The assay labs we sell to lose hours filling 96-well plates with hand pipettes, and their wrists pay for it. I want a benchtop pipetting workstation that fills or empties all 96 wells at once, from 2.5 to 200 µL, in steps no coarser than 0.1 µL. A run needs a box of tips, a reservoir and two plates within reach without reloading. They also want to fill 384-well plates and to run dilutions one column at a time across a plate. No PC beside it. Plates and reservoirs have the standard 127.76 x 85.48 mm foot, with wells 9 mm apart. The tips are the usual racked 200 µL ones, 51 mm long, made for a cone of 4.75 mm at its end that widens 0.07 mm per mm.

It stands under a shelf: at most 700 mm wide at rest, 400 deep without the cord and 750 high, with 1.2 m of bench width free while it works. Two people carry it, so 50 kg at most. It plugs into 230 V and gets wiped with 70% ethanol. A hand caught under anything driven mustn't be pressed with more than 140 N. Whatever the user shifts by hand should go with under 20 N. People will lean on the front, say 50 N, and it shouldn't sway. A technician must be able to take the pipetting unit out for new seals within 20 minutes, on the bench.

We'd build 200 a year, and each should cost us about €6,000. We're a small machining and sheet-metal shop with two assemblers, and I'll pay for one dedicated mould or die, no more.

The designer's answer:

**1. What sets the loads**

- Pushing on 96 tips at once is the heaviest job. With an O-ring on each cone I estimate 7 N a tip: 96 x 7 = 670 N. The lift and frame are sized for 1,000 N.
- That is seven times what a hand may feel, so full force must exist only where tips are picked up.
- 200 µL and 0.1 µL steps together fix the piston and its screw.

**2. Move the labware, not the head**

Four places in a row, 135 mm apart, lie on one tray that slides under a head that only goes up and down.

- A head travelling over fixed places would need 405 mm of cross travel, a beam that takes 1,000 N anywhere along it, and another powered axis.
- Two rows of two would add at least a plate's depth: 352 + 86 = 438 mm, over the 400 allowed.
- With the sliding tray, the press always lands over the same four guide blocks on the pedestal.

The user moves the tray by hand. A motor, driver and guarding would cost money to replace a light push. The price is swept width: 624 mm at rest, 624 + 2 x 203 = 1,030 mm in use.

**3. Ninety-six pistons on one screw**

- Each piston is a 3 mm stainless rod of 7.07 mm² section. 29 mm of stroke displaces 205 µL.
- The screw has a 2 mm lead. One of 200 full steps moves 0.01 mm, or 0.07 µL. A 5 mm rod would give 0.2 µL a step and fail; a 2 mm rod would need 64 mm of stroke.
- The rods run through stationary O-rings. A 90° seat wedges each ring against rod and seal plate, so it cannot shuttle when the stroke reverses.
- Piston heads hang in a keyhole slat. Silicone cords press them down on it and take up the 0.3 mm of play in the necks.
- Below zero come 2 mm of blow-out, then 13 mm in which the slat pushes four rods and the stripper plate. The plate has three levels 1 mm apart, so the tips start 32 at a time and not all 96 load the motor together.

**4. Tips held by a ring, not by a wedge**

A bare cone holds according to how hard it was pushed, and 96 tips never sit equally deep. An O-ring 4.5 mm from the nozzle's end seals and grips before the cone wedges. The tips seat 6 mm deep.

**5. A lift that is strong in one place only**

- A 12 x 4 ball screw at 900 N mm gives 2π x 900 x 0.9 / 4 = 1,270 N.
- Waiting for the motor to stall would put all of that on a hand. Instead the carriage merely lies on its nut. If the head meets something, it presses with its weight and two light springs, about 100 N by estimate. The nut draws away and a sensor stops the downward steps, the lift's and the pistons' alike.
- The nut has 8 mm of free travel before two shoulder screws pull the carriage down. The controller allows this only from 4 mm above the racked tips, and only to pick them up. Their M3 threads then carry 1,000 / (2 x 5.03) = 99 MPa.
- In ejecting, the stripper plate moves 13 mm, 5 mm more than the carriage can give way. So the controller heeds the sensor there at every height. The sensor's 8 mm face covers the last 5 mm of the nut and loses it after 5 mm at the latest. The pistons then stop 3 mm before the shoulder screws would hold the carriage down on a hand. At rest the lift's upper stop leaves the carriage only 5 mm to rise, so the controller ejects only with the head lowered to the rack, 61 mm below rest.
- A power-off brake holds the head up.
- The nozzles stand 97 mm in front of the screw. The 97 N m couple goes into guide blocks 75 mm apart, about 650 N on each of four.
- At rest, fitted tips end 18 mm above the racked ones, so the tray passes freely. Reaching a plate's well floor takes about 82 of the 110 mm of downward travel.

**6. Stations the hand can feel**

- A sprung 8 mm ball drops into 30° notches of a hardened bar under the tray. The spring gives 8.9 N in the notch and 11.7 N at the crest, so leaving takes at most 11.7 x tan 30° = 6.8 N plus friction.
- Eleven shallower notches, 9 mm apart, step one column of tips across the first plate.
- Three sensors read screw heads under the tray and tell the controller which station it is at.
- The last place holds a loose adapter on two pins. It stands in the middle for 96 wells, or 2.25 mm off both ways for the four passes of a 384-well plate.
- Polyurethane buffers stop the tray 0.5 mm past the end stations, and the ball draws it back.

**7. A head that slides out**

The head hangs by two ears on clamps that serve as rails. With band and hood off, easing two ram screws and four clamp screws lets it slide forward. Notches in the ears find two pins when it returns. Picking up tips presses the ears up against the carriage floor; the clamp screws carry the head's weight and the pull of ejecting.

**8. Column and covers**

Two 12 mm side frames and a 15 mm upright carry the lift. The carriage's two arms pass through the column's front in 19 mm slots. Mains stays inside the column; everything outside runs on 24 V. A gutter in the base drains spills before they reach it. A sheet brace ties the screen's surround to the column against leaning hands.

**Making, at 200 a year**

- Base, frame, carriage, pedestal, tray, tip stand and adapter: milled from aluminium 6061-T6, anodised; the base powder coated. Inside corners get cutter radii.
- Cylinder block and head plates: milled and drilled from one datum. The block's 3.5 mm holes go through 53 mm, 15 diameters, so they are drilled from both faces.
- Pistons: turned and ground stainless 316. Nozzles: turned 316, with a hex socket.
- Index bar: milled 17-4PH, age hardened.
- Slat: laser-cut stainless 304.
- Covers: laser-cut and folded 1.52 mm sheet, powder coated; the brace is galvanised and left bare.
- Bezel: injection moulded in flame-retardant ABS, painted. With its rounded front, window and eight insert bosses, it gets the one mould.
- Bought: motors, screws, profile rails, bearing unit, touchscreen, 24 V supply, inlet, sensors and seals.
- Springs: coiled from stainless 304 wire. Controller: a four-layer board.

**Assembly**

1. Feet, side frames and upright on the base.
2. Lift rails, supply, carriage, ball screw, drive plate, coupling and motor.
3. Controller, inlet, column front, carriage floor and piston drive.
4. Head built aside: nozzles, rings, seal plate, stripper, pistons. Leak-test it, then slide it in.
5. Tray and pedestal built aside. The pedestal floats 1 mm each way until the nozzles have entered a rack of tips, then is bolted from above.
6. Hood, side panels, brace, bezel, back, top and band. Calibrate by weighing water.

**Check against the brief**

- 2.5 to 200 µL: stroke met, 205 µL; accuracy at 2.5 µL to be tested.
- Steps of 0.1 µL: met, 0.07 µL.
- Tips, reservoir and two plates at hand: met, on the tray's four places.
- 384 wells: met in four passes; the user resets the adapter between them.
- Column dilutions: met, twelve positions.
- No PC: met, by touchscreen and controller.
- Standard feet: met; nests are 128.4 x 86.2 mm. All 96 wells at once: met, by 12 x 8 channels 9 mm apart. Fit and hold of the tips: to be tested.
- Size at rest: met, 624 x 352 x 680 mm, or 690 mm wide with the tray left at an end station. In use: met, 1,030 mm.
- Mass: met, 42 kg.
- 230 V: met, by a C14 inlet and a 150 W supply from 230 V to 24 V.
- Ethanol: to be tested on the painted bezel. Bleach would attack the aluminium.
- 140 N on a hand: missed in one case. In picking up tips, full force is free from 4 mm above the racked ones on. Elsewhere, ejecting included, about 100 N is expected, to be tested. Before release, the lift must be made to run in that case only while the user holds down two buttons, too far apart for one hand and too far from the head to reach it before it stops. Still to be worked out are the time the lift takes to stop, the buttons' place that follows from it, and their cable and inputs on the controller. The model doesn't have these buttons yet.
- Hand force under 20 N: to be tested, 6.8 N plus friction.
- 50 N lean: to be tested.
- Head out in 20 minutes: to be tested.
- One dedicated tool: met, the bezel's mould.
- €6,000: not costed; parts, shop hours and the mould's share have to be added up before release. The hand-moved tray, catalogue drives and single mould serve it.
- 200 a year with two assemblers: not shown. The hours to assemble and calibrate one must be timed and set against theirs.

design.py (build123d, millimetres) builds the pieces and their assembly, and ends with product, the parts list, where each made piece names the folder of its shop programs. Its other words: bodies: what moves as one, the first standing still; joins: how the copies of a body hold; joints: a tree, each at 0 in the pose drawn; after: joints that move first; holds_by: the pair that keeps a setting, or hand, or load; loose: taken away before the rest moves; stops: copies that meet at the end of a range; couples: gears, screws, belts and cables; followers: pushed along until they touch; springs: their two ends; order: each copy with the way it comes from, and how far; show: about six seconds of the product at work; comes_out: pulls right out; along: threaded on before the wire is fixed; seat: steadied by a rider; yearly: how many are made in a year; spec: the ratings, loads, sizes and flows of such a product; aside: pushed off its place meanwhile; harnesses: wires and cables with their ends, holds and runs, cut to length. Part 1 of 3:

FILE: design.py
"""Benchtop 96-channel pipetting workstation, 2.5 to 200 microlitres."""
from math import cos, radians, sqrt, tan
from typing import NamedTuple

from build123d import *


UP, DOWN, RIGHT, LEFT, AFT, FORE = (0, 0, 1), (0, 0, -1), (1, 0, 0), (-1, 0, 0), (0, 1, 0), (0, -1, 0)
CUT = Mode.SUBTRACT
PITCH = {3: 0.5, 4: 0.7, 5: 0.8, 6: 1, 8: 1.25}
CLEARANCE = {3: 3.4, 4: 4.5, 5: 5.5, 6: 6.6}
CAP_HEAD = {3: 5.5, 4: 7, 5: 8.5, 6: 10}
COUNTERBORE = {3: 6.5, 4: 7.8, 5: 9.5, 6: 11}
WASHER = {4: (9, 4.3, 0.8), 5: (10, 5.3, 1)}
PRESS = 0.03

# Base; the column's front is y = 0
FOOT_H, FOOT_STUD, BASE_T, BASE_ROUND = 17, 9, 18, 5
DECK = FOOT_H + BASE_T
BASE_X, BASE_FRONT, BASE_WAIST, BASE_R = 175, -168, 45, 20
TAIL_X = 160  # the base narrows under the column
FEET = [(s * x, y) for x, y in ((148, -143), (148, 32), (135, 148)) for s in (-1, 1)]
GUTTER, GUTTER_Y, DRAIN_D = (312, 12, 4), -2.5, 8  # under the column's front; it leads spills down through the base

# Covers
SHEET, BEND_R, FLANGE, GAP = 1.52, 1.6, 22, 0.5
BEND = SHEET + BEND_R
SIDE_X, BACK, TOP, TOP_R, TOP_SEAM = 155, 171, 678, 25, 630
BACK_IN, TOP_IN, SIDE_IN = BACK - SHEET, TOP - SHEET, SIDE_X - SHEET
FRONT_X, FRONT_PLAY, RETURN_X, LEDGE_X, FIXING_X = 98, 0.25, 101, 85, 143
SLOT_W, SLOT_Z = 19, (183, 480)  # over 25 mm stay free above the carriage, for a finger (ISO 13854)
BAND_FRONT, BAND_Z, BAND_TOP, BAND_R, BAND_END_R = -165, 318, 400, 20, 15
KNOB_Y, KNOB_Z, KNOB_D, KNOB_L, KNOB_M, KNOB_STUD, KNOB_BEVEL = (-119, -59), 377, 20, 16, 5, 9, 0.8
KNOBS = [(Vector(way[0] * SIDE_X, y, KNOB_Z), Vector(way)) for way in (RIGHT, LEFT) for y in KNOB_Y]
TAB_T, BUSH_D, CLINCH_HOLE = 1.9, 7.1, 5.4
REST_PIN, REST_DROP = 4, 14  # pins inside the band carry it in the tabs' slots while the knobs are out
FACE, SEAM, BROW_Z, BROW_R, WALL, DRAFT, BOSS_D, INSERT_D = -179, -143, 430, 12, 3, 1, 10, 5
BRACE_Z, BRACE_SCREW_Z = 630, 617
WINDOW, WINDOW_Z, SCREEN, SCREEN_BOSS = (222, 139), 545.5, (244, 160, 20), 8
VENT, VENT_PITCH, VENT_Z = (40, 4), (50, 10), (230, 570)

# Tray and pedestal; the nests take ANSI/SLAS 1 plates (SBS nest)
HEAD_Y = -63
SBS, NEST, NEST_DEPTH, NEST_LEAD, NEST_RELIEF = (127.76, 85.48), (128.4, 86.2), 3, 0.6, 3.5
WELL, STATION, TRAY_TRAVEL = 9, 135, 203  # the stops lie inside the end notches, so the ball draws the tray back
STATIONS = [STATION * (k - 1.5) for k in range(4)]
COLUMNS = [STATIONS[2] + WELL * k for k in range(1, 12)]  # one column of tips steps across the first plate
TRAY, TRAY_Z, TRAY_R, GRIP, GRIP_X = (624, 104, 12), 78, 8, (70, 18), 290
NEST_Z, SPOUT = TRAY_Z + TRAY[2] - NEST_DEPTH, 30  # each nest drains to the rear
# The adapter in the last nest stands on two pins: in the middle for 96 wells, or at one of four quadrants for 384
ADAPTER, ADAPTER_FLOOR, ADAPTER_PIN, ADAPTER_PIN_X, QUADRANT = (132.8, 94, 7), 3.5, (2, 8), 50, WELL / 4
PEDESTAL_X, PEDESTAL_FLAT, PEDESTAL_W, PEDESTAL_END, PEDESTAL_H, PEDESTAL_R = 152, 108, 100, 12, 30, 4
PEDESTAL_SEAT, PEDESTAL_FLOAT = 13, 1
TRAY_RAIL, TRAY_RAIL_Y, TRAY_BLOCK_X = 545, 33, 38
BAR_L, BAR_W, BAR_H, BAR_Y = 480, 9.525, 11.11, -11  # index bar of bright flat stock, age hardened and greased
BAR_Z = TRAY_Z - BAR_H
NOTCH, COLUMN_NOTCH, FLANK, NOTCH_R = 4, 2.4, 30, 2  # half widths, slope from the bar's face, root radius
BALL, BALL_BUSH = 8, (10, 10)
STOP_D, STOP_L, STOP_Y, STOP_DEPTH = 8, 40, -21, 5
BUFFER_L, BUFFER_W = 15, STOP_D + 2  # polyurethane of 90 Shore A, set with contact adhesive into each end of the stop's groove
# Three sensors read screw heads under the tray: a code for each station, and one for the columns; no metal is no station
TRAY_SENSORS, CODES, COLUMN_CODE, FLAG_GAP = [(-64, 15), (-72, -1), (-88, 7)], [(0, 1), (0, 2), (1, 2), (0,)], (2,), 1
FLAGS = [(x, TRAY_SENSORS[k]) for x, code in zip(STATIONS + COLUMNS, CODES + [COLUMN_CODE] * len(COLUMNS)) for k in code]
STAND_H, STAND_SEAT, STAND_WINDOW, STAND_GRIP = 57, 51, (112, 74), (118, 37, 0.6)
STAND_GRID, GRID_HOLE = 10, 6.2  # carries the rack beside every tip
RACK, RACK_BAR, RACK_SPIGOT, TIP_L, TIP_COLLAR, TIP_SEAT = (121.6, 85, 8), 14, 3, 51, 8, 6

# Head: 8 x 12 channels at 9 mm (ANSI/SLAS 4)
CHANNELS = [(WELL * (i - 5.5), WELL * (j - 3.5)) for j in range(8) for i in range(12)]
HEAD, HEAD_R, EAR_X, EAR_W, EAR_T = (112, 76), 7, 72, 46, 6
BLOCK_Z, BLOCK_H, SEAL_PLATE_H, STRIPPER_T, STRIPPER_STEP = 237, 53, 16, 7, 1
SEAL_Z = BLOCK_Z + BLOCK_H
FLOOR_Z = SEAL_Z + SEAL_PLATE_H
CONE_D, CONE_L, CONE_TAPER, CONE_LEAD = 4.75, 10, 0.07, 0.7  # tip cone 200
TIP_RING_Z, TIP_GROOVE = 4.5, (3.4, 1.3)  # an O-ring, squeezed 15%, seals and holds each tip at about 7 N before the cone wedges
NOZZLE_L, NOZZLE_D, NOZZLE_BORE, NOZZLE_KEY, COLLAR_D, COLLAR_H = 20, 5.8, 2.1, (2.05, 3), 7.4, 2.5
NOZZLE_M, NOZZLE_PITCH, NOZZLE_STUD = 4, 0.5, 5.5
RELIEF, RELIEF_L = 0.7, 1.5  # undercut at the end of a stud's thread
PISTON_D, PISTON_L, PISTON_NOSE, NECK_D, NECK_L, PISTON_HEAD = 3, 66.5, (0.4, 1), 2, 2.2, 2
PISTON_SEAT = 7.2  # mouth of a 90 degree seat: it wedges the greased O-ring against piston and seal plate, 16% and with no end play
PISTON_RING_DROP = (PISTON_SEAT - PISTON_D) / 2 * (1 - sqrt(0.5))
PISTON_HOLE, PISTON_LEAD, NOZZLE_SEAT = 3.5, 4.6, (6.4, 0.8)
PAD_D, PAD_L, PAD_SLOT = 2.5, 104, (3.3, 4.05)  # a cord of 60 Shore A, squeezed 18%, presses each piston's head on the slat with about 4 N
ASPIRATE, BLOW_OUT, EJECT = 29, 2, 13  # 29 mm of a 3 mm rod are 205 microlitres
SLAT_Z, SLAT_T, SLAT_SHIFT = FLOOR_Z + BLOW_OUT + EJECT, 1.9, 3
PISTON_PLATE, PISTON_PLATE_Z = (110, 76, 10), SLAT_Z + SLAT_T
RODS = [(x * WELL, y * WELL) for x in (-3, 3) for y in (-2, 2)]
HEAD_SCREWS = [(x * WELL, HEAD_Y + y * WELL) for x in (-5, 0, 5) for y in (-3, 3)]
ROD_D, ROD_L, ROD_M, ROD_STUD = 4, SLAT_Z - BLOW_OUT - BLOCK_Z, 3, 5.2
CLIP_D, CLIP_GROOVE, CLIP_Z, SPRING_WELL = 3.2, 0.7, ROD_L - 2, (7.5, 13)
HEAD_PIN, PIN_L, PIN_PRESS, PIN_PLAY, PIN_OUT, BLOCK_PIN_X = 4, 12, 0.02, 0.1, 5, 5 * WELL
HEAD_PINS = [(-66, 18), (66, 18)]  # the head slides in from the front until the notches of its ears meet them
CLAMP_X, CLAMP_H, CLAMP_HEEL = (57, 84), 12, 2

# Frame, carriage and drives
PLATE = 12
FRAME_Y, FRAME_TOP, UPRIGHT_T, UPRIGHT_Z, UPRIGHT_TOP = (4, 160), SLOT_Z[1], 15, 150, 460
LIP = 1.5  # rails, blocks and arms are pushed against milled edges of this height, which keep the nozzles level
ARM_X, ARM_Z, ARM_TOP, CARRIAGE_X = 63, FLOOR_Z + PLATE, 435, 72
FLOOR_X, FLOOR_Y = 95, (-110, -8)
ARM_FRONT = FLOOR_Y[0] + SHEET
SADDLE_Y, SADDLE_Z, SADDLE_TOP, SADDLE_EAR, LIFT_STOP_Z = 58, 300, 443, 20, 420
LIFT_DOWN, LIFT_UP, LIFT_RAIL, LIFT_RAIL_X, LIFT_RAIL_Z, LIFT_BLOCK_Z = 110, 5, 270, 38, 315, (330, 405)
SCREW_Y, SCREW_Z, BRACKET_Z, BRACKET_W, BRACKET_H = 34, (220, 531), 352, 44, 40
# The carriage only lies on its nut. Under about 100 N the nut draws away, its sensor stops all steps downward, and the head can be
# pushed up by hand. The controller lets the nut run on to its stops, for full force, only in the last SEAT_GAP above a tip rack.
OVERTRAVEL, SEAT_GAP = 8, 4
DRIVE_T, DRIVE_Y, DRIVE_X, DRIVE_LEG, DRIVE_W, DRIVE_ROOF, MOTOR_Z = 15, (-8, 46), 38, 11, 60, 8, 558
BEARING_Z, BEARING_D, BEARING_HOLES = FRAME_TOP + DRIVE_T, 34, 29.7  # support unit FK10
JOURNAL_Z, STUB = (BEARING_Z - 19, BEARING_Z + 11), (8, 15)
COUPLING, COUPLING_Z, SET_SCREW_Z, BRAKE_L = (25, 30), 519, (5, 25), 40
MOTOR, MOTOR_HOLES, MOTOR_PILOT, MOTOR_FLANGE, MOTOR_SOCKET = 56, 47.14, 38.1, 5, (35, 48)  # NEMA 23
SHAFT_D, SHAFT_L, SHAFT_FLAT = 6.35, 21, 15
RAM_Z, RAM_H, RAM_FOOT, RAM_Y = PISTON_PLATE_Z + PISTON_PLATE[2], 63, 10, (-81, -29)
RAM_SCREW_X, RAM_SLOT, RAM_VANE = 36, 5.5, 25
PUMP_RAIL, PUMP_RAIL_Z, PUMP_BLOCK_Z, HANGER_T = 110, 375, 364, 10
PUMP_SCREW_L = 83  # from the motor's face; it ends 2 mm above the piston plate at full stroke
BRIDGE_TOP = ARM_TOP + PLATE

# Electrics
SENSOR_M, SENSOR_L, SENSOR_GAP = 8, 22, 0.5
SUPPLY, BOARD, BOARD_Z, BOARD_HOLES, STANDOFF = (97, 30, 159), (130, 100, 1.6), 390, (120, 90), 10
INLET_Z, INLET_CUT, INLET_DEPTH, INLET_T, INLET_Y = 80, (27.5, 47.5), 28, 1.9, BACK_IN - GAP
EARTH_M, EARTH_WASHER, EARTH_LUG = 4, 0.5, 0.8
EARTHS = [  # the sheet, its thickness, the head of its stud, and the way the wire leaves
    ("Inlet bracket-1", INLET_T, Vector(-40, INLET_Y, 70), UP), ("Inlet bracket-1", INLET_T, Vector(40, INLET_Y, 70), UP),
    ("Left panel-1", SHEET, Vector(-FIXING_X, BACK_IN, 130), RIGHT), ("Right panel-1", SHEET, Vector(FIXING_X, BACK_IN, 130), LEFT),
    ("Back panel-1", SHEET, Vector(80, BACK, 70), UP)]
POST_L, POST_W, POST_X, POST_Y, POST_Z, POST_TIE = 80, 12, 34, -45, 515, 73
GROMMET_X, GROMMET_Z, GROMMET_D = -80, (DECK + 16, 510), 22
SPRINGS = {  # wire, outside, active coils, free and fitted length
    "Stripper spring": (0.6, 6, 12, 29, BLOCK_Z + CLIP_Z - FLOOR_Z + SPRING_WELL[1]),
    "Detent spring": (0.8, 7, 9, 24, 17),
    "Nut spring": (0.6, 6, 13, 31, 22),
}


class Guide(NamedTuple):
    """A miniature profile rail and its block."""
    rail_w: float
    rail_h: float
    height: float
    width: float
    length: float
    lift: float
    holes: tuple


class Nut(NamedTuple):
    """A flanged nut on a lead or ball screw."""
    d: float
    lead: float
    body: float
    length: float
    flange: float
    flange_t: float
    holes: float
    m: int


class Shoulder(NamedTuple):
    """A socket shoulder screw, ISO 7379."""
    d: float
    length: float
    m: int
    thread: float
    head: float
    head_h: float
    key: float


class Bolts(NamedTuple):
    """Like screws of one joint: their heads bear at the seats and point along way; the thread begins after the grip."""
    m: int
    length: float
    grip: float
    way: tuple
    seats: list
    standard: str = "ISO4762"


def corners(a, b, u=0, v=0):
    return [(u + i * a / 2, v + j * b / 2) for i in (-1, 1) for j in (-1, 1)]


def row(count, step, middle=0):
    return [middle + step * (k - (count - 1) / 2) for k in range(count)]


def level(spots, z):
    return [(x, y, z) for x, y in spots]


def both(x):
    return -x, x


MGN12C, MGN15H = Guide(12, 8, 13, 27, 34.7, 3, (15, 20)), Guide(15, 10, 16, 32, 58.8, 4, (25, 25))
RAIL_SINK = 4.5
LIFT_NUT, PUMP_NUT = Nut(12, 4, 22, 27, 42, 8, 22.6, 4), Nut(10, 2, 16, 20, 32, 5, 17, 3)  # SFU1204 and Tr10x2
NUT_STOP, LIFT_STOP = Shoulder(4, LIFT_NUT.flange_t + OVERTRAVEL, 3, 7, 7, 3, 2), Shoulder(10, 16, 8, 13, 16, 7, 5)
NUT_GUIDE = NUT_STOP._replace(length=LIFT_NUT.flange_t + SPRINGS["Nut spring"][4])
NUT_STOPS, NUT_GUIDES = ([(x, hand * x) for x in both(LIFT_NUT.holes / 2)] for hand in (1, -1))
TRAY_HOLES, LIFT_HOLES, PUMP_HOLES = (0, *both(75), *both(175), *both(250)), row(7, 40), row(3, 40)
LIFT_RAIL_Y, HANGER_Y = SADDLE_Y + PLATE + MGN15H.height, RAM_Y[1] + MGN15H.height
UPRIGHT_Y = LIFT_RAIL_Y - LIP
BAY_Y, FRAME_X = UPRIGHT_Y + UPRIGHT_T, FRONT_X + PLATE
SUPPLY_Y, SUPPLY_HOLES = BAY_Y + INLET_T, (UPRIGHT_Z + 35, UPRIGHT_Z + 113)
TERMINAL_Y = SUPPLY_Y + 13
TRAY_BLOCKS = [(x, HEAD_Y + y) for y in both(TRAY_RAIL_Y) for x in both(TRAY_BLOCK_X)]
LIFT_BLOCKS = [(x, z) for x in both(LIFT_RAIL_X) for z in LIFT_BLOCK_Z]
BOLTS = {  # those of frame, drives and head are set with thread lock, as are set and shoulder screws, nozzles and stripper rods
    "Frame screw": Bolts(6, 25, 11.5, DOWN, [(x, y, DECK - 11.5) for x in both(FRONT_X + PLATE / 2) for y in (14, 80, 146)]),
    "Pedestal screw": Bolts(5, 25, PEDESTAL_SEAT + WASHER[5][2], UP, level(corners(256, 44, 0, HEAD_Y), DECK + PEDESTAL_SEAT + WASHER[5][2])),
    "Upright screw L": Bolts(6, 25, PLATE, LEFT, [(-FRAME_X, UPRIGHT_Y + UPRIGHT_T / 2, z) for z in row(4, 90, 305)]),
    "Upright screw R": Bolts(6, 25, PLATE, RIGHT, [(FRAME_X, UPRIGHT_Y + UPRIGHT_T / 2, z) for z in row(4, 90, 305)]),
    "Drive plate screw": Bolts(6, 25, DRIVE_T, UP, [(x, y, BEARING_Z) for x in both(FRONT_X + PLATE / 2) for y in (SCREW_Y, 70)]),
    "Drive screw": Bolts(5, 20, 9.5, DOWN, level(corners(2 * DRIVE_X - DRIVE_LEG, 30, 0, SCREW_Y), BEARING_Z - 9.5)),
    "Bearing screw": Bolts(4, 20, 10, UP, level(corners(BEARING_HOLES, BEARING_HOLES, 0, SCREW_Y), BEARING_Z + 10)),
    "Lift motor screw": Bolts(4, 12, MOTOR_FLANGE, UP, level(corners(MOTOR_HOLES, MOTOR_HOLES, 0, SCREW_Y), MOTOR_Z + MOTOR_FLANGE)),
    "Lift rail screw": Bolts(3, 12, 5.5, FORE, [(x, LIFT_RAIL_Y - 5.5, LIFT_RAIL_Z + z) for x in both(LIFT_RAIL_X) for z in LIFT_HOLES]),
    "Lift block screw": Bolts(3, 12, 8.5, FORE, [(x, SADDLE_Y + 3.5, z) for at in LIFT_BLOCKS for x, z in corners(*MGN15H.holes, *at)]),
    "Bracket screw": Bolts(5, 16, 6.5, AFT, [(x, SADDLE_Y + 6.5, z) for x, z in corners(30, 18, 0, BRACKET_Z + 24)]),
    "Arm screw": Bolts(5, 16, 6.5, AFT, [(x, SADDLE_Y + 6.5, z) for x in both(ARM_X) for z in row(3, 48, (ARM_Z + ARM_TOP) / 2)]),
    "Floor screw": Bolts(5, 16, 6.5, DOWN, level(corners(2 * ARM_X, 64, 0, HEAD_Y), ARM_Z - 6.5)),
    "Bridge screw": Bolts(5, 20, PLATE, UP, level(corners(2 * ARM_X, 64, 0, HEAD_Y), BRIDGE_TOP)),
    "Hanger screw": Bolts(5, 20, PLATE, UP, [(x, HANGER_Y + HANGER_T / 2, BRIDGE_TOP) for x in both(25)]),
    "Pump rail screw": Bolts(3, 12, 5.5, FORE, [(0, HANGER_Y - 5.5, PUMP_RAIL_Z + z) for z in PUMP_HOLES]),
    "Pump block screw": Bolts(3, 20, 16.5, FORE, [(x, RAM_Y[1] - 16.5, z) for x, z in corners(*MGN15H.holes, 0, PUMP_BLOCK_Z)]),
    "Pump nut screw": Bolts(3, 12, PUMP_NUT.flange_t, UP, level(corners(PUMP_NUT.holes, PUMP_NUT.holes, 0, HEAD_Y), RAM_Z + RAM_H + PUMP_NUT.flange_t)),
    "Pump motor screw": Bolts(4, 12, MOTOR_FLANGE, UP, level(corners(MOTOR_HOLES, MOTOR_HOLES, 0, HEAD_Y), BRIDGE_TOP + MOTOR_FLANGE)),
    "Slat screw": Bolts(3, 8, SLAT_T, DOWN, level(HEAD_SCREWS, SLAT_Z)),  # at the end of the stroke their heads enter the seal plate's counterbores
    "Head screw": Bolts(3, 16, 9, UP, level(HEAD_SCREWS, SEAL_Z + 9)),
    "Tray rail screw": Bolts(3, 8, 3.5, DOWN, [(x, HEAD_Y + y, TRAY_Z - 3.5) for y in both(TRAY_RAIL_Y) for x in TRAY_HOLES]),
    "Tray block screw": Bolts(3, 20, 17, DOWN, [(x, y, DECK + PEDESTAL_H - 17) for at in TRAY_BLOCKS for x, y in corners(*MGN12C.holes, *at)]),
    "Bar screw": Bolts(3, 12, 8, DOWN, [(x, HEAD_Y + BAR_Y, TRAY_Z - 8) for x in (*both(BAR_L / 2 - 8), *both(BAR_L / 2 - 25))]),
    "Flag screw": Bolts(3, 5, 0, DOWN, [(at + x, HEAD_Y + y, TRAY_Z) for at, (x, y) in FLAGS]),
    "Supply screw": Bolts(3, 5, INLET_T, FORE, [(0, BAY_Y, z) for z in SUPPLY_HOLES]),
    "Supply plate screw": Bolts(4, 8, INLET_T, AFT, [(x, SUPPLY_Y, z) for x in both(55) for z in SUPPLY_HOLES], "ISO7380"),
    "Board screw": Bolts(3, 8, BOARD[2], AFT, [(x, BAY_Y + STANDOFF + BOARD[2], z) for x, z in corners(*BOARD_HOLES, 0, BOARD_Z)]),
    "Inlet screw": Bolts(3, 10, 2 + INLET_T, AFT, [(x, INLET_Y + 2, INLET_Z) for x in both(20)], "ISO7380"),
    "Inlet bracket screw": Bolts(4, 8, INLET_T, UP, [(x, INLET_Y - 18, DECK + INLET_T) for x in both(52)], "ISO7380"),
    "Front screw L": Bolts(4, 16, PLATE + FRONT_PLAY, LEFT, [(-FRAME_X, 14, z) for z in row(3, 165, 275)]),
    "Front screw R": Bolts(4, 16, PLATE + FRONT_PLAY, RIGHT, [(FRAME_X, 14, z) for z in row(3, 165, 275)]),
    "Side screw": Bolts(4, 16, 11.5, DOWN, [(x, y, DECK - 11.5) for x in both(FIXING_X) for y in (58, 122)]),
    # These three take no thread lock: eased by one turn, they let the hood lift off and the head slide out on its clamps
    "Hood screw": Bolts(4, 8, SHEET, FORE, [(x, FLOOR_Y[0], (ARM_Z + ARM_TOP) / 2) for x in both(ARM_X)], "ISO7380"),
    "Ram screw": Bolts(4, 20, RAM_FOOT + WASHER[4][2], UP, [(x, HEAD_Y, RAM_Z + RAM_FOOT + WASHER[4][2]) for x in both(RAM_SCREW_X)]),
    "Clamp screw": Bolts(4, 16, 7.5, DOWN, level(corners(155, 32, 0, HEAD_Y), FLOOR_Z - 7.5)),
    "Mast screw": Bolts(4, 8, SHEET, UP, [(POST_X + u, POST_Y, BRIDGE_TOP + SHEET) for u in (12, 22)], "ISO7380"),
    "Post screw": Bolts(4, 8, SHEET, FORE, [(-POST_X - u, -SHEET, POST_Z) for u in (12, 22)], "ISO7380"),
    "Screen screw": Bolts(4, 8, 2, AFT, [(x, FACE + WALL + SCREEN_BOSS + 2, z) for x, z in corners(200, SCREEN[1] + 16, 0, WINDOW_Z)], "ISO7380"),
    "Bezel screw": Bolts(4, 8, SHEET, AFT, [(x, SEAM + SHEET, 480) for x in both(FIXING_X)], "ISO7380"),
    "Brow screw": Bolts(4, 8, 2 * SHEET, AFT, [(x, SEAM + 2 * SHEET, BRACE_SCREW_Z) for x in both(FIXING_X)], "ISO7380"),
    "Brace screw": Bolts(4, 8, SHEET, AFT, [(x, SHEET, BRACE_SCREW_Z) for x in both(70)], "ISO7380"),
    "Back screw": Bolts(4, 8, SHEET, AFT, [(x, BACK, z) for x in both(FIXING_X) for z in row(3, 265, 340)], "ISO7380"),
    "Top screw": Bolts(4, 8, SHEET, UP, [(x, y, TOP) for y in (13, BACK - 13) for x in both(70)], "ISO7380"),
}
INSERTED = ("Screen screw", "Bezel screw", "Brow screw")
EAR_NOTCHES = [((x, y), (x, EAR_W / 2 + 3)) for x, y in HEAD_PINS]
RAM_SLOTS = [((x, 0), (x, RAM_Y[0] - HEAD_Y)) for x in both(RAM_SCREW_X)]
PAD_SLOTS = [[(x, y) for x in both(PAD_L / 2 - 1)] for y in row(8, WELL)]

# Where the origins of the pieces stand
BASE_AT, DECK_AT = Vector(0, 0, FOOT_H), Vector(0, 0, DECK)
FRAME_AT, UPRIGHT_AT = Vector(FRONT_X + PLATE / 2, 0, DECK), Vector(0, UPRIGHT_Y, UPRIGHT_Z)
SPINDLE_AT, BRACKET_AT, DRIVE_PLATE_AT, DRIVE_AT, COUPLING_AT, MOTOR_AT = (
    Vector(0, SCREW_Y, z) for z in (SCREW_Z[0], BRACKET_Z, FRAME_TOP, BEARING_Z, COUPLING_Z, MOTOR_Z))
SADDLE_AT, SUPPLY_AT = Vector(0, SADDLE_Y, SADDLE_Z), Vector(0, SUPPLY_Y, UPRIGHT_Z)
ARM_AT, HANGER_AT, HOOD_AT = Vector(ARM_X, 0, ARM_Z), Vector(0, HANGER_Y, ARM_TOP), Vector(0, 0, ARM_Z + GAP)
PEDESTAL_AT, TRAY_AT, BAR_AT, BLOCK_AT, SEAL_AT, FLOOR_AT, SLAT_AT, PISTON_PLATE_AT, RAM_AT, BRIDGE_AT = (
    Vector(0, HEAD_Y, z) for z in (DECK, TRAY_Z, BAR_Z, BLOCK_Z, SEAL_Z, FLOOR_Z, SLAT_Z, PISTON_PLATE_Z, RAM_Z, ARM_TOP))
BEZEL_AT, SCREEN_AT, BRACE_AT = Vector(0, SEAM, BAND_TOP), Vector(0, FACE + WALL + GAP, WINDOW_Z), Vector(0, 0, BRACE_Z)
BACK_AT, TOP_AT, INLET_AT = Vector(0, BACK, DECK), Vector(0, 0, TOP), Vector(0, INLET_Y, DECK)
BALL_Z, BUSH_Z = BAR_Z - BALL / 2, DECK + PEDESTAL_H + 1 - BALL_BUSH[1]
BALL_SEAT, BALL_DROP = BALL_Z - 2.9, NOTCH * tan(radians(FLANK)) - BALL / 2 * (1 / cos(radians(FLANK)) - 1)
DETENT_Y, DETENT_Z = HEAD_Y + BAR_Y, BALL_SEAT - SPRINGS["Detent spring"][4]
RACK_Z = NEST_Z + STAND_SEAT
TIP_Z = RACK_Z + RACK[2]
PICK_UP = TIP_Z + TIP_COLLAR - TIP_SEAT - (BLOCK_Z - NOZZLE_L)
SENSOR_SEAT, FLAG_Z = 23, TRAY_Z - 3 - FLAG_GAP  # depth of the pedestal's pocket for the lock nuts; the faces of its sensors
SENSORS = [  # sensing face, the way to the tail, distance to the lock nut, length of the thread: stations, lift home, tip seating, pistons, overload
    *[(Vector(x, HEAD_Y + y, FLAG_Z), DOWN, FLAG_Z - DECK - SENSOR_SEAT, PEDESTAL_H - SENSOR_SEAT) for x, y in TRAY_SENSORS],
    *[(Vector(FRONT_X - SENSOR_GAP, SADDLE_Y + PLATE / 2, z), RIGHT, PLATE + SENSOR_GAP, PLATE)
      for z in (SADDLE_TOP, SADDLE_TOP - SADDLE_EAR + PICK_UP + TIP_SEAT + SEAT_GAP)],
    (Vector(PISTON_PLATE[0] / 2 + SENSOR_GAP, RAM_Y[1] - 7, RAM_Z + RAM_VANE), RIGHT, ARM_X + (PLATE - PISTON_PLATE[0]) / 2 - SENSOR_GAP, PLATE),
    (BRACKET_AT + (LIFT_NUT.body / 2 + SENSOR_GAP, 0, LIFT_NUT.length - 1), RIGHT, (BRACKET_W - LIFT_NUT.body) / 2 - SENSOR_GAP, 10),
]
TIE_MOUNTS = [  # what it sticks to, where, and the way it faces
    *[("Upright-1", (x, BAY_Y, z), AFT) for x in (70, -70) for z in (175, 295)],
    ("Base-1", (GROMMET_X, 78, DECK), UP), ("Arm-2", (ARM_X + PLATE / 2, HEAD_Y, 410), RIGHT), ("Side frame-2", (FRAME_X, 85, 400), RIGHT),
    *[("Drive plate-1", (GROMMET_X + x, 68, BEARING_Z), UP) for x in (8, -8)],
    *[("Upright-1", (78, BAY_Y, z), AFT) for z in (450, 375)],
    ("Arm-2", (ARM_X - PLATE / 2, SCREW_Y, 405), LEFT), ("Bridge-1", (ARM_X, -17, BRIDGE_TOP), UP), ("Drive plate-1", (55, 68, BEARING_Z), UP)]


# Features
def facing(spot, way):
    """A place whose z points along way."""
    return Location(Plane(spot, x_dir=AFT if Vector(way).X else RIGHT, z_dir=way))


def block(x, y, z, mode=Mode.ADD):
    with Locations((x[0], y[0], z[0])):
        Box(x[1] - x[0], y[1] - y[0], z[1] - z[0], align=Align.MIN, mode=mode)


def disc(d, z0, z1, mode=Mode.ADD):
    with Locations((0, 0, (z0 + z1) / 2)):
        Cylinder(d / 2, z1 - z0, mode=mode)


def turned(*profile):
    """Revolves a closed profile of (diameter, z) about z."""
    with BuildSketch(Plane.XZ) as section:
        Polygon(*[(d / 2, z) for d, z in profile], align=None)
    revolve(section.sketch, Axis.Z)


def stud(m, length):
    """The profile of a threaded stud, from its shoulder on."""
    return [(m - RELIEF, 0), (m - RELIEF, RELIEF_L), (m, RELIEF_L), (m, length - 0.4), (m - 0.8, length)]


def folded(plane, span, *skin, t=SHEET, r=BEND_R):
    """Bent sheet whose outer skin runs anticlockwise through the points, over a span along the plane's normal."""
    with BuildSketch(plane.offset(span[0])) as section:
        with BuildLine():
            Polyline(*skin)
            offset(amount=t, side=Side.LEFT)
        make_face()
        for corner in skin[1:-1]:
            for nearest, radius in ((1, r), (0, r + t)):
                fillet(section.vertices().sort_by_distance(corner)[nearest], radius)
    extrude(section.sketch, span[1] - span[0], dir=plane.z_dir)


def drill(spots, way, d, depth):
    """Holes that open toward way."""
    with Locations(*[facing(spot, way) for spot in spots]):
        disc(d, -depth, 0, CUT)


def tap(spots, way, m, depth):
    drill(spots, way, m, depth)
    drill(spots, way, m - PITCH[m], depth + 3 * PITCH[m])


def countersink(spots, d):
    with Locations(*spots):
        Cone(0, d / 2, d / 2, align=(Align.CENTER, Align.CENTER, Align.MAX), mode=CUT)


def slots(runs, width, z0, z1):
    """Round-ended slots, each between two centres."""
    with BuildSketch(Plane.XY.offset(z0)) as plan:
        for start, end in runs:
            SlotCenterPoint((Vector(start) + end) / 2, end, width)
    extrude(plan.sketch, z1 - z0, dir=UP, mode=CUT)


def seats(name, at=Vector(), deeper=0):
    return [Vector(seat) - at - Vector(BOLTS[name].way) * deeper for seat in BOLTS[name].seats]


def clearance_holes(at, *names, sunk=0):
    for name in names:
        bolts = BOLTS[name]
        drill(seats(name, at), bolts.way, CLEARANCE[bolts.m], bolts.grip)
        if sunk:
            drill(seats(name, at, -sunk), bolts.way, COUNTERBORE[bolts.m], sunk)


def tapped_holes(at, *names, through=0):
    for name in names:
        bolts = BOLTS[name]
        tap(seats(name, at, bolts.grip), bolts.way, bolts.m, through or bolts.length - bolts.grip + 2 * PITCH[bolts.m])


def clinch_holes(at, *names):
    for name in names:
        drill(seats(name, at, BOLTS[name].grip), BOLTS[name].way, CLINCH_HOLE, SHEET)


def earth_holes(at, name):
    for sheet, t, head, _ in EARTHS:
        if sheet == name:
            drill([head - at], AFT, EARTH_M, t)


# Frame
def make_base():
    with BuildPart() as base:
        with BuildSketch() as plan:
            half = [(BASE_X, BASE_FRONT), (BASE_X, BASE_WAIST), (TAIL_X, BASE_WAIST), (TAIL_X, BACK + 2)]
            Polygon(*half, *[(-x, y) for x, y in reversed(half)], align=None)
            for (x, y), radius in zip(half, (BASE_R, 8, 6, 8)):
                fillet([v for v in plan.vertices() if abs(abs(v.X) - x) + abs(v.Y - y) < 0.01], radius)
        extrude(amount=BASE_T)
        fillet(base.edges().group_by(Axis.Z)[-1], BASE_ROUND)
        tap(level(FEET, 0), DOWN, 6, FOOT_STUD + 2)
        clearance_holes(BASE_AT, "Frame screw", "Side screw", sunk=BASE_T)
        tapped_holes(BASE_AT, "Inlet bracket screw", "Pedestal screw")
        slots([[(x, GUTTER_Y) for x in both((GUTTER[0] - GUTTER[1]) / 2)]], GUTTER[1], BASE_T - GUTTER[2], BASE_T)
        drill([(x, GUTTER_Y, 0) for x in row(4, 80)], DOWN, DRAIN_D, BASE_T)
    return base.part


def make_side_frame():
    with BuildPart() as frame:
        with BuildSketch(Plane.YZ):
            with Locations((FRAME_Y[0], 0)):
                Rectangle(FRAME_Y[1] - FRAME_Y[0], FRAME_TOP - DECK, align=Align.MIN)
            with Locations((BAY_Y + 27, BOARD_Z - DECK)):
                RectangleRounded(36, 90, 12, mode=CUT)  # for the sensors' leads
        extrude(amount=PLATE / 2, both=True)
        tapped_holes(FRAME_AT, "Frame screw", "Drive plate screw")
        clearance_holes(FRAME_AT, "Upright screw R", "Front screw R")
        drill([face - FRAME_AT for face, *_ in SENSORS[3:5]], LEFT, SENSOR_M, SENSOR_L)
    return frame.part


def make_upright():
    height = UPRIGHT_TOP - UPRIGHT_Z
    with BuildPart() as upright:
        with BuildSketch(Plane.XZ):
            Rectangle(2 * FRONT_X, height, align=(Align.CENTER, Align.MIN))
            with Locations((0, LIFT_STOP_Z + (LIFT_UP - LIFT_DOWN) / 2 - UPRIGHT_Z)):
                SlotOverall(LIFT_UP + LIFT_DOWN + LIFT_STOP.head, LIFT_STOP.head + 2, rotation=90, mode=CUT)  # its ends stop the lift
        extrude(amount=-UPRIGHT_T)
        for x in both(LIFT_RAIL_X + 1):  # the rails lie against the inner walls
            block(row(2, MGN15H.rail_w + 2, x), (0, LIP), (0, height), CUT)
        tapped_holes(UPRIGHT_AT, "Upright screw L", "Upright screw R", "Lift rail screw", "Supply plate screw")
        tap(seats("Board screw", UPRIGHT_AT, STANDOFF + BOARD[2]), AFT, 3, 7)
        drill(seats("Supply screw", UPRIGHT_AT), AFT, COUNTERBORE[4], UPRIGHT_T)  # room for the heads
    return upright.part


def make_drive_plate():
    with BuildPart() as plate:
        block(both(FRAME_X), DRIVE_Y, (0, DRIVE_T))
        block(both(DRIVE_X), both(DRIVE_W / 2), (0, DRIVE_T))
        fillet(plate.edges().filter_by(Axis.Z).sort_by_distance((0, 0, 0))[:2], 8)
        disc(BEARING_D + 0.1, 0, DRIVE_T, CUT)
        clearance_holes(DRIVE_PLATE_AT, "Drive plate screw")
        clearance_holes(DRIVE_PLATE_AT, "Drive screw", sunk=DRIVE_T)
        tapped_holes(DRIVE_PLATE_AT, "Bearing screw", through=DRIVE_T)
    return plate.part


def make_drive_stand():
    height = MOTOR_Z - BEARING_Z
    with BuildPart() as stand:
        block(both(DRIVE_X), both(DRIVE_W / 2), (0, height))
        block(both(DRIVE_X - DRIVE_LEG), both(DRIVE_W), (0, height - DRIVE_ROOF), CUT)
        disc(MOTOR_PILOT + 0.1, 0, height, CUT)
        tapped_holes(DRIVE_AT, "Lift motor screw", through=DRIVE_ROOF)
        tapped_holes(DRIVE_AT, "Drive screw")
    return stand.part


# Carriage
def make_saddle():
    height, flag = SADDLE_TOP - SADDLE_Z, FRONT_X - 2 * SENSOR_GAP
    ear, rib = height - SADDLE_EAR, LIFT_RAIL_X - MGN15H.width / 2
    with BuildPart() as saddle:
        with BuildSketch(Plane.XZ) as outline:  # the ear at the top passes the lift's two sensors
            Polygon((-CARRIAGE_X, 0), (CARRIAGE_X, 0), (CARRIAGE_X, ear), (flag, ear), (flag, height), (-CARRIAGE_X, height), align=None)
            fillet(outline.vertices().sort_by_distance((CARRIAGE_X, ear, 0))[0], 8)
        extrude(amount=-PLATE)
        block((-CARRIAGE_X, flag), (-LIP, 0), (ARM_TOP - SADDLE_Z, height))  # both arms bear up against this shoulder
        block((-rib, rib - 1), (PLATE, PLATE + LIP), (0, height))  # the left blocks lie against this rib
        clearance_holes(SADDLE_AT, "Lift block screw", "Bracket screw", "Arm screw", sunk=PLATE)
        drill([(0, 0, LIFT_STOP_Z - SADDLE_Z)], FORE, LIFT_STOP.m, PLATE + LIP)
    return saddle.part


def make_nut_bracket():
    with BuildPart() as bracket:
        with BuildSketch():
            Rectangle(BRACKET_W, 2 * (SADDLE_Y - SCREW_Y))
            Circle(LIFT_NUT.body / 2 + 0.4, mode=CUT)
        extrude(amount=BRACKET_H)
        tapped_holes(BRACKET_AT, "Bracket screw")
        tap(level(NUT_STOPS + NUT_GUIDES, 0), DOWN, NUT_STOP.m, NUT_STOP.thread + 1)
        drill([(0, 0, SENSORS[6][0].Z - BRACKET_Z)], LEFT, SENSOR_M, BRACKET_W)
    return bracket.part


def make_arm():
    with BuildPart() as arm:
        block(both(PLATE / 2), (ARM_FRONT, SADDLE_Y), (0, ARM_TOP - ARM_Z))
        tapped_holes(ARM_AT, "Arm screw", "Floor screw", "Bridge screw", "Hood screw")
        drill([SENSORS[5][0] - ARM_AT], LEFT, SENSOR_M, SENSOR_L)
    return arm.part


def make_floor():
    with BuildPart() as floor:
        with BuildSketch():
            with Locations((0, sum(FLOOR_Y) / 2 - HEAD_Y)):
                RectangleRounded(2 * FLOOR_X, FLOOR_Y[1] - FLOOR_Y[0], 3)
            with Locations((0, PISTON_PLATE[1] / 2 + 1.5)):  # open to the front
                RectangleRounded(PISTON_PLATE[0] + 3, 2 * PISTON_PLATE[1], 6, align=(Align.CENTER, Align.MAX), mode=CUT)
        extrude(amount=PLATE)
        clearance_holes(FLOOR_AT, "Floor screw", sunk=PLATE)
        tapped_holes(FLOOR_AT, "Clamp screw", through=PLATE)
        drill(level(HEAD_PINS, 0), DOWN, HEAD_PIN - PIN_PRESS, PIN_L - PIN_OUT)
    return floor.part


def make_head_clamp():
    (lip, heel), step = CLAMP_X, EAR_X + 0.3
    with BuildPart() as clamp:
        with BuildSketch(Plane.XZ):  # a rail: it rocks on its heel, so that the screws squeeze the head's ear
            Polygon((lip, -CLAMP_H), (heel, -CLAMP_H), (heel, 0), (heel - CLAMP_HEEL, 0), (heel - CLAMP_HEEL, -GAP), (step, -GAP),
                    (step, -EAR_T), (lip, -EAR_T), align=None)
        extrude(amount=EAR_W / 2, both=True)
        clearance_holes(FLOOR_AT, "Clamp screw", sunk=CLAMP_H)
    return clamp.part


def make_bridge():
    with BuildPart() as bridge:
        block(both(CARRIAGE_X), (-40, HANGER_Y + HANGER_T - HEAD_Y), (0, PLATE))
        drill([(0, 0, PLATE)], UP, MOTOR_PILOT + 0.3, PLATE)
        clearance_holes(BRIDGE_AT, "Bridge screw", "Hanger screw")
        tapped_holes(BRIDGE_AT, "Pump motor screw", "Mast screw", through=PLATE)
    return bridge.part


def make_hanger():
    span = (PUMP_RAIL_Z - PUMP_RAIL / 2 - ARM_TOP, 0)
    with BuildPart() as hanger:
        block(both(35), (0, HANGER_T), span)
        block((-35, -MGN15H.rail_w / 2), (-LIP, 0), span)  # the rail lies against this edge
        tapped_holes(HANGER_AT, "Hanger screw")
        tapped_holes(HANGER_AT, "Pump rail screw", through=HANGER_T)
    return hanger.part


def make_ram(slotted=True):
    (front, rear), stem, vane, wall = [y - HEAD_Y for y in RAM_Y], 22, PISTON_PLATE[0] / 2, 20
    with BuildPart() as ram:
        block((-44, vane), (front, rear), (0, RAM_FOOT))
        block(both(stem), (front, rear), (0, RAM_H))
        block((0, vane), (wall, rear), (0, RAM_VANE))  # covers the sensor at every stroke above zero
        fillet(ram.edges().filter_by(Axis.Z).sort_by_distance((stem, wall, RAM_VANE))[0], 10)
        block(both(stem), (wall, rear), (0, ARM_TOP - ASPIRATE - RAM_Z))  # meets the bridge at full stroke
        drill([(0, 0, RAM_H)], UP, PUMP_NUT.body + 0.5, RAM_H)
        tapped_holes(RAM_AT, "Pump nut screw")
        clearance_holes(RAM_AT, "Pump block screw", sunk=RAM_H)
        if slotted:  # the head's two screws slide in here, and are tightened with the pistons centred in their seals
            slots(RAM_SLOTS, RAM_SLOT, 0, RAM_FOOT)
    return ram.part


def make_hood():
    front, rear = FLOOR_Y
    with BuildPart() as hood:
        folded(Plane.XY, (0, ARM_TOP - HOOD_AT.Z), (-FLOOR_X, rear), (-FLOOR_X, front), (FLOOR_X, front), (FLOOR_X, rear))
        block(both(HEAD[0] / 2), (front, front + SHEET), (-PLATE, 0))  # shuts the mouth of the floor
        with BuildSketch(*[Plane.XZ.shift_origin((x, 0, z)).offset(-front) for x, _, z in seats("Hood screw", HOOD_AT)]):
            SlotCenterPoint((0, -4), (0, 0), CLEARANCE[4])  # keyholes
            with Locations((0, -9)):
                Circle(4.5)
        extrude(amount=-SHEET, mode=CUT)
    return hood.part


def make_cable_post():
    with BuildPart() as post:
        folded(Plane.XZ, both(POST_W / 2), (0, POST_L), (0, 0), (29, 0))
        clearance_holes(Vector(POST_X, POST_Y, BRIDGE_TOP), "Mast screw")
        drill([(0, 0, z) for z in (*row(2, 9, -POST_Y), POST_TIE)], LEFT, 4.5, SHEET)  # the cable ties go through these
    return post.part


# Head
def make_cylinder_block():
    with BuildPart() as body:
        with BuildSketch():
            RectangleRounded(*HEAD, HEAD_R)
            with Locations(*CHANNELS):
                Circle((NOZZLE_M - NOZZLE_PITCH) / 2, mode=CUT)
            with Locations(*RODS):
                Circle(ROD_D / 2 + 0.1, mode=CUT)
        extrude(amount=BLOCK_H)
        countersink(level(CHANNELS, BLOCK_H), PISTON_SEAT)
        drill(level(CHANNELS, 0), DOWN, *NOZZLE_SEAT)
        drill(level(CHANNELS, 0), DOWN, NOZZLE_M, NOZZLE_STUD + 1)
        drill([(x, 0, BLOCK_H) for x in both(BLOCK_PIN_X)], UP, HEAD_PIN + PIN_PLAY, PIN_OUT + 1)
        tapped_holes(BLOCK_AT, "Head screw")
    return body.part


def make_seal_plate(notched=True):
    with BuildPart() as plate:
        with BuildSketch():
            RectangleRounded(*HEAD, HEAD_R)
        extrude(amount=SEAL_PLATE_H - EAR_T)
        with BuildSketch(Plane.XY.offset(SEAL_PLATE_H)) as flange:
            RectangleRounded(*HEAD, HEAD_R)
            Rectangle(2 * EAR_X, EAR_W)
            fillet([v for v in flange.vertices() if abs(abs(v.X) - HEAD[0] / 2) + abs(abs(v.Y) - EAR_W / 2) < 0.01], 6)
        extrude(amount=-EAR_T)
        drill(level(CHANNELS, SEAL_PLATE_H), UP, PISTON_HOLE, SEAL_PLATE_H)  # the pistons touch only their seals
        countersink(level(CHANNELS, SEAL_PLATE_H), PISTON_LEAD)
        drill(level(RODS, SEAL_PLATE_H), UP, ROD_D + 0.4, SEAL_PLATE_H)
        drill(level(RODS, SEAL_PLATE_H), UP, *SPRING_WELL)
        drill([(x, 0, 0) for x in both(BLOCK_PIN_X)], DOWN, HEAD_PIN - PIN_PRESS, PIN_L - PIN_OUT)
        clearance_holes(SEAL_AT, "Head screw", sunk=SEAL_PLATE_H)
        if notched:
            slots(EAR_NOTCHES, HEAD_PIN + PIN_PLAY, 0, SEAL_PLATE_H)
    return plate.part


def make_stripper():
    with BuildPart() as plate:
        with BuildSketch():
            RectangleRounded(*HEAD, HEAD_R)
            with Locations(*CHANNELS):
                Circle(NOZZLE_D / 2 + 0.2, mode=CUT)
            with Locations(*RODS):
                Circle(ROD_M / 2, mode=CUT)
        extrude(amount=-STRIPPER_T)
        drill(level(CHANNELS, 0), UP, COLLAR_D + 0.3, COLLAR_H + 0.3)
        for k in (1, 2):  # three levels start the tips 32 at a time
            for x in ((2 * k * WELL, HEAD[0]), (-HEAD[0], -2 * k * WELL)):
                block(x, both(HEAD[1]), (-STRIPPER_T, k * STRIPPER_STEP - STRIPPER_T), CUT)
    return plate.part


def make_nozzle():
    cone_top = CONE_L - NOZZLE_L
    with BuildPart() as nozzle:
        turned((NOZZLE_BORE, -NOZZLE_L), (CONE_D - 2 * CONE_LEAD, -NOZZLE_L), (CONE_D + CONE_TAPER * CONE_LEAD, CONE_LEAD - NOZZLE_L),
               (CONE_D + CONE_TAPER * CONE_L, cone_top), (NOZZLE_D, cone_top + 0.5),
               (NOZZLE_D, -COLLAR_H), (COLLAR_D, -COLLAR_H), (COLLAR_D, 0), *stud(NOZZLE_M, NOZZLE_STUD), (NOZZLE_BORE, NOZZLE_STUD))
        with Locations((0, 0, TIP_RING_Z - TIP_GROOVE[1] / 2 - NOZZLE_L)):
            add(make_ring(NOZZLE_D, *TIP_GROOVE), mode=CUT)
        with BuildSketch(Plane.XY.offset(-NOZZLE_L)):  # socket for a 2 mm hex key
            RegularPolygon(NOZZLE_KEY[0] / sqrt(3), 6)
        extrude(amount=NOZZLE_KEY[1], mode=CUT)
    return nozzle.part


def make_piston():
    end = PISTON_HEAD - PISTON_L
    with BuildPart() as piston:
        turned((0, end), (PISTON_D - 2 * PISTON_NOSE[0], end), (PISTON_D, end + PISTON_NOSE[1]), (PISTON_D, -NECK_L), (NECK_D, -NECK_L),
               (NECK_D, 0), (PISTON_D, 0), (PISTON_D, PISTON_HEAD), (0, PISTON_HEAD))
    return piston.part


def make_slat():
    with BuildPart() as slat:
        with BuildSketch():
            RectangleRounded(PISTON_PLATE[0] - 2 * GAP, PISTON_PLATE[1], 5)
            with Locations(*[(x, y + SLAT_SHIFT / 2) for x, y in CHANNELS]):  # keyholes slide into the pistons' necks
                SlotCenterToCenter(SLAT_SHIFT, NECK_D + 0.2, rotation=90, mode=CUT)
            with Locations(*[(x, y + SLAT_SHIFT) for x, y in CHANNELS]):
                Circle(PISTON_D / 2 + 0.2, mode=CUT)
        extrude(amount=SLAT_T)
        clearance_holes(SLAT_AT, "Slat screw")
    return slat.part


def make_piston_plate():
    with BuildPart() as plate:
        with BuildSketch():
            RectangleRounded(*PISTON_PLATE[:2], 5)
        extrude(amount=PISTON_PLATE[2])
        slots(PAD_SLOTS, PAD_SLOT[0], 0, PAD_SLOT[1])  # each takes a pad and a row of piston heads
        tapped_holes(PISTON_PLATE_AT, "Slat screw", "Ram screw", through=PISTON_PLATE[2])
    return plate.part


def make_piston_pad():
    with BuildPart() as pad:
        disc(PAD_D, 0, PAD_L)
    return pad.part


def make_stripper_rod():
    with BuildPart() as rod:
        turned((0, -ROD_STUD), *[(d, -z) for d, z in reversed(stud(ROD_M, ROD_STUD))], (ROD_D, 0), (ROD_D, CLIP_Z), (CLIP_D, CLIP_Z),
               (CLIP_D, CLIP_Z + CLIP_GROOVE), (ROD_D, CLIP_Z + CLIP_GROOVE), (ROD_D, ROD_L), (0, ROD_L))
        drill([(ROD_D / 2, 0, CLIP_Z - 4)], RIGHT, 1.5, ROD_D)  # for a tommy bar
    return rod.part


def make_spring(name):
    wire, outer, _, _, fitted = SPRINGS[name]
    return make_ring(outer, outer - 2 * wire, fitted)


# Deck
def make_pedestal(sloped=True):
    half = [(PEDESTAL_X, 0), (PEDESTAL_X, PEDESTAL_END), (PEDESTAL_FLAT, PEDESTAL_H)]
    bolts = seats("Pedestal screw", PEDESTAL_AT, WASHER[5][2])
    with BuildPart() as pedestal:
        with BuildSketch():
            RectangleRounded(2 * PEDESTAL_X, PEDESTAL_W, PEDESTAL_R)
        extrude(amount=PEDESTAL_H)
        drill(bolts, UP, 5 + 2 * PEDESTAL_FLOAT, PEDESTAL_SEAT)  # wide holes: the deck is set to the nozzles
        drill(bolts, DOWN, WASHER[5][0] + 2 * PEDESTAL_FLOAT, PEDESTAL_H)
        clearance_holes(PEDESTAL_AT, "Tray block screw", sunk=PEDESTAL_H)
        drill([(0, STOP_Y, TRAY_Z + STOP_DEPTH - 1 - DECK)], UP, STOP_D - PRESS, STOP_L)
        drill([(0, BAR_Y, BUSH_Z - DECK)], DOWN, BALL_BUSH[0] - PRESS, PEDESTAL_H)
        drill([(0, BAR_Y, DETENT_Z - DECK)], DOWN, SPRINGS["Detent spring"][1] + 0.5, PEDESTAL_H)
        drill(level(TRAY_SENSORS, 0), DOWN, SENSOR_M, PEDESTAL_H)
        with BuildSketch():  # room for the sensors' nuts and leads
            with Locations((GROMMET_X, -12)):
                RectangleRounded(54, PEDESTAL_W, 10, align=(Align.CENTER, Align.MIN))
        extrude(amount=SENSOR_SEAT, mode=CUT)
        if sloped:
            with BuildSketch(Plane.XZ):
                Polygon(*half, *[(-x, z) for x, z in reversed(half)], align=None)
            extrude(amount=PEDESTAL_W, both=True, mode=Mode.INTERSECT)
    return pedestal.part


def nest(relief):
    with BuildSketch() as plan:
        Rectangle(*NEST)
        with GridLocations(NEST[0] - 2 * relief, NEST[1], 2, 2):
            Circle(relief)
    return plan.sketch


def make_tray():
    with BuildPart() as tray:
        with BuildSketch():
            RectangleRounded(*TRAY[:2], TRAY_R)
            with GridLocations(2 * GRIP_X, 0, 2, 1):
                SlotOverall(*GRIP, rotation=90, mode=CUT)
        extrude(amount=TRAY[2])
        with BuildSketch(Plane.XY.offset(TRAY[2])):
            with Locations(*[(x, 0) for x in STATIONS[:3]]):
                add(nest(NEST_RELIEF))
            with Locations((STATIONS[3], 0)):
                RectangleRounded(*[size + 2 * QUADRANT + 0.3 for size in ADAPTER[:2]], NEST_RELIEF)
            with Locations(*[(x, TRAY[1] / 2) for x in STATIONS]):
                Rectangle(SPOUT, SPOUT)
        extrude(amount=-NEST_DEPTH, mode=CUT)
        chamfer(tray.edges().group_by(Axis.Z)[-1], NEST_LEAD)
        with BuildSketch():  # buffers in the groove's ends stop the tray
            with Locations((0, STOP_Y)):
                SlotOverall(2 * (TRAY_TRAVEL + BUFFER_L) + STOP_D, BUFFER_W)
        extrude(amount=STOP_DEPTH, mode=CUT)
        tapped_holes(TRAY_AT, "Tray rail screw", "Bar screw", "Flag screw")
        drill([(STATIONS[3] + x, 0, TRAY[2]) for x in both(ADAPTER_PIN_X)], UP, *ADAPTER_PIN)
    return tray.part


def make_tray_buffer():
    with BuildPart() as buffer:
        with BuildSketch():
            SlotOverall(BUFFER_L, BUFFER_W)
        extrude(amount=STOP_DEPTH)
    return buffer.part


def make_plate_adapter():
    with BuildPart() as adapter:
        with BuildSketch():
            RectangleRounded(*ADAPTER[:2], 4)
            with GridLocations(2 * ADAPTER_PIN_X, 0, 2, 1), Locations((0, 0), *corners(2 * QUADRANT, 2 * QUADRANT)):
                Circle(ADAPTER_PIN[0] / 2 + 0.1, mode=CUT)
        extrude(amount=ADAPTER[2])
        with BuildSketch(Plane.XY.offset(ADAPTER_FLOOR)):
            add(nest(2))
        extrude(amount=ADAPTER[2], mode=CUT)
        chamfer(adapter.edges().group_by(Axis.Z)[-1], NEST_LEAD)
    return adapter.part


def make_index_bar():
    with BuildPart() as bar:
        with BuildSketch(Plane.XZ.offset(-BAR_Y)) as side:
            Rectangle(BAR_L, BAR_H, align=(Align.CENTER, Align.MIN))
            for places, half in ((STATIONS, NOTCH), (COLUMNS, COLUMN_NOTCH)):
                with Locations(*[(x, 0) for x in places]):
                    Polygon((-half, 0), (half, 0), (0, half * tan(radians(FLANK))), align=None, mode=CUT)
            fillet(side.vertices().filter_by(lambda v: 0.1 < v.Y < BAR_H / 2), NOTCH_R)
        extrude(amount=BAR_W / 2, both=True)
        clearance_holes(BAR_AT, "Bar screw", sunk=BAR_H)
    return bar.part


def make_tip_stand():
    with BuildPart() as stand:
        with BuildSketch():  # footprint of an SBS plate
            RectangleRounded(*SBS, 2)
            RectangleRounded(*STAND_WINDOW, 8, mode=CUT)
        extrude(amount=STAND_H)
        with BuildSketch(Plane.XY.offset(STAND_SEAT - RACK_SPIGOT)):
            Rectangle(*STAND_WINDOW)
            with Locations(*CHANNELS):
                Circle(GRID_HOLE / 2, mode=CUT)
        extrude(amount=-STAND_GRID)
        block(both(RACK[0] / 2 + 0.2), both(SBS[1]), (STAND_SEAT - 0.3, STAND_H), CUT)  # the rack's rim hangs free
        with BuildSketch(*[Plane.XZ.offset(y) for y in both(SBS[1] / 2)]):
            with Locations((0, STAND_SEAT / 2 - 1)):
                RectangleRounded(*STAND_GRIP[:2], 3.5)
        extrude(amount=STAND_GRIP[2], both=True, mode=CUT)
    return stand.part

# Covers
def make_column_front():
    height, side = TOP_IN - DECK, FRONT_X - FRONT_PLAY
    with BuildPart() as front:
        folded(Plane.XY, (GAP, height - 12), (-side, FLANGE + 2), (-side, 0), (side, 0), (side, FLANGE + 2))
        folded(Plane.YZ, both(LEDGE_X), (FLANGE, height), (0, height), (0, height - FLANGE))
        with BuildSketch(Plane.XZ):
            with Locations(*[(x, sum(SLOT_Z) / 2 - DECK) for x in both(ARM_X)]):
                RectangleRounded(SLOT_W, SLOT_Z[1] - SLOT_Z[0], 1)
            with Locations(*[(GROMMET_X, z - DECK) for z in GROMMET_Z]):
                Circle(GROMMET_D / 2)
        extrude(amount=-SHEET, mode=CUT)
        clinch_holes(DECK_AT, "Front screw L", "Front screw R", "Post screw", "Top screw")
        clearance_holes(DECK_AT, "Brace screw")
    return front.part


def make_brace():
    front, reach = SEAM + SHEET, SIDE_X - 5
    with BuildPart() as brace:  # keeps bezel and side panels from swaying
        with BuildSketch():
            Polygon((-reach, front + FLANGE), (reach, front + FLANGE), (LEDGE_X, -FLANGE), (-LEDGE_X, -FLANGE), align=None)
        extrude(amount=-SHEET)
        folded(Plane.YZ, both(reach), (front + FLANGE, 0), (front, 0), (front, -FLANGE))
        folded(Plane.YZ, both(LEDGE_X), (0, -FLANGE), (0, 0), (-FLANGE, 0))
        clearance_holes(BRACE_AT, "Brow screw")
        clinch_holes(BRACE_AT, "Brace screw")
    return brace.part
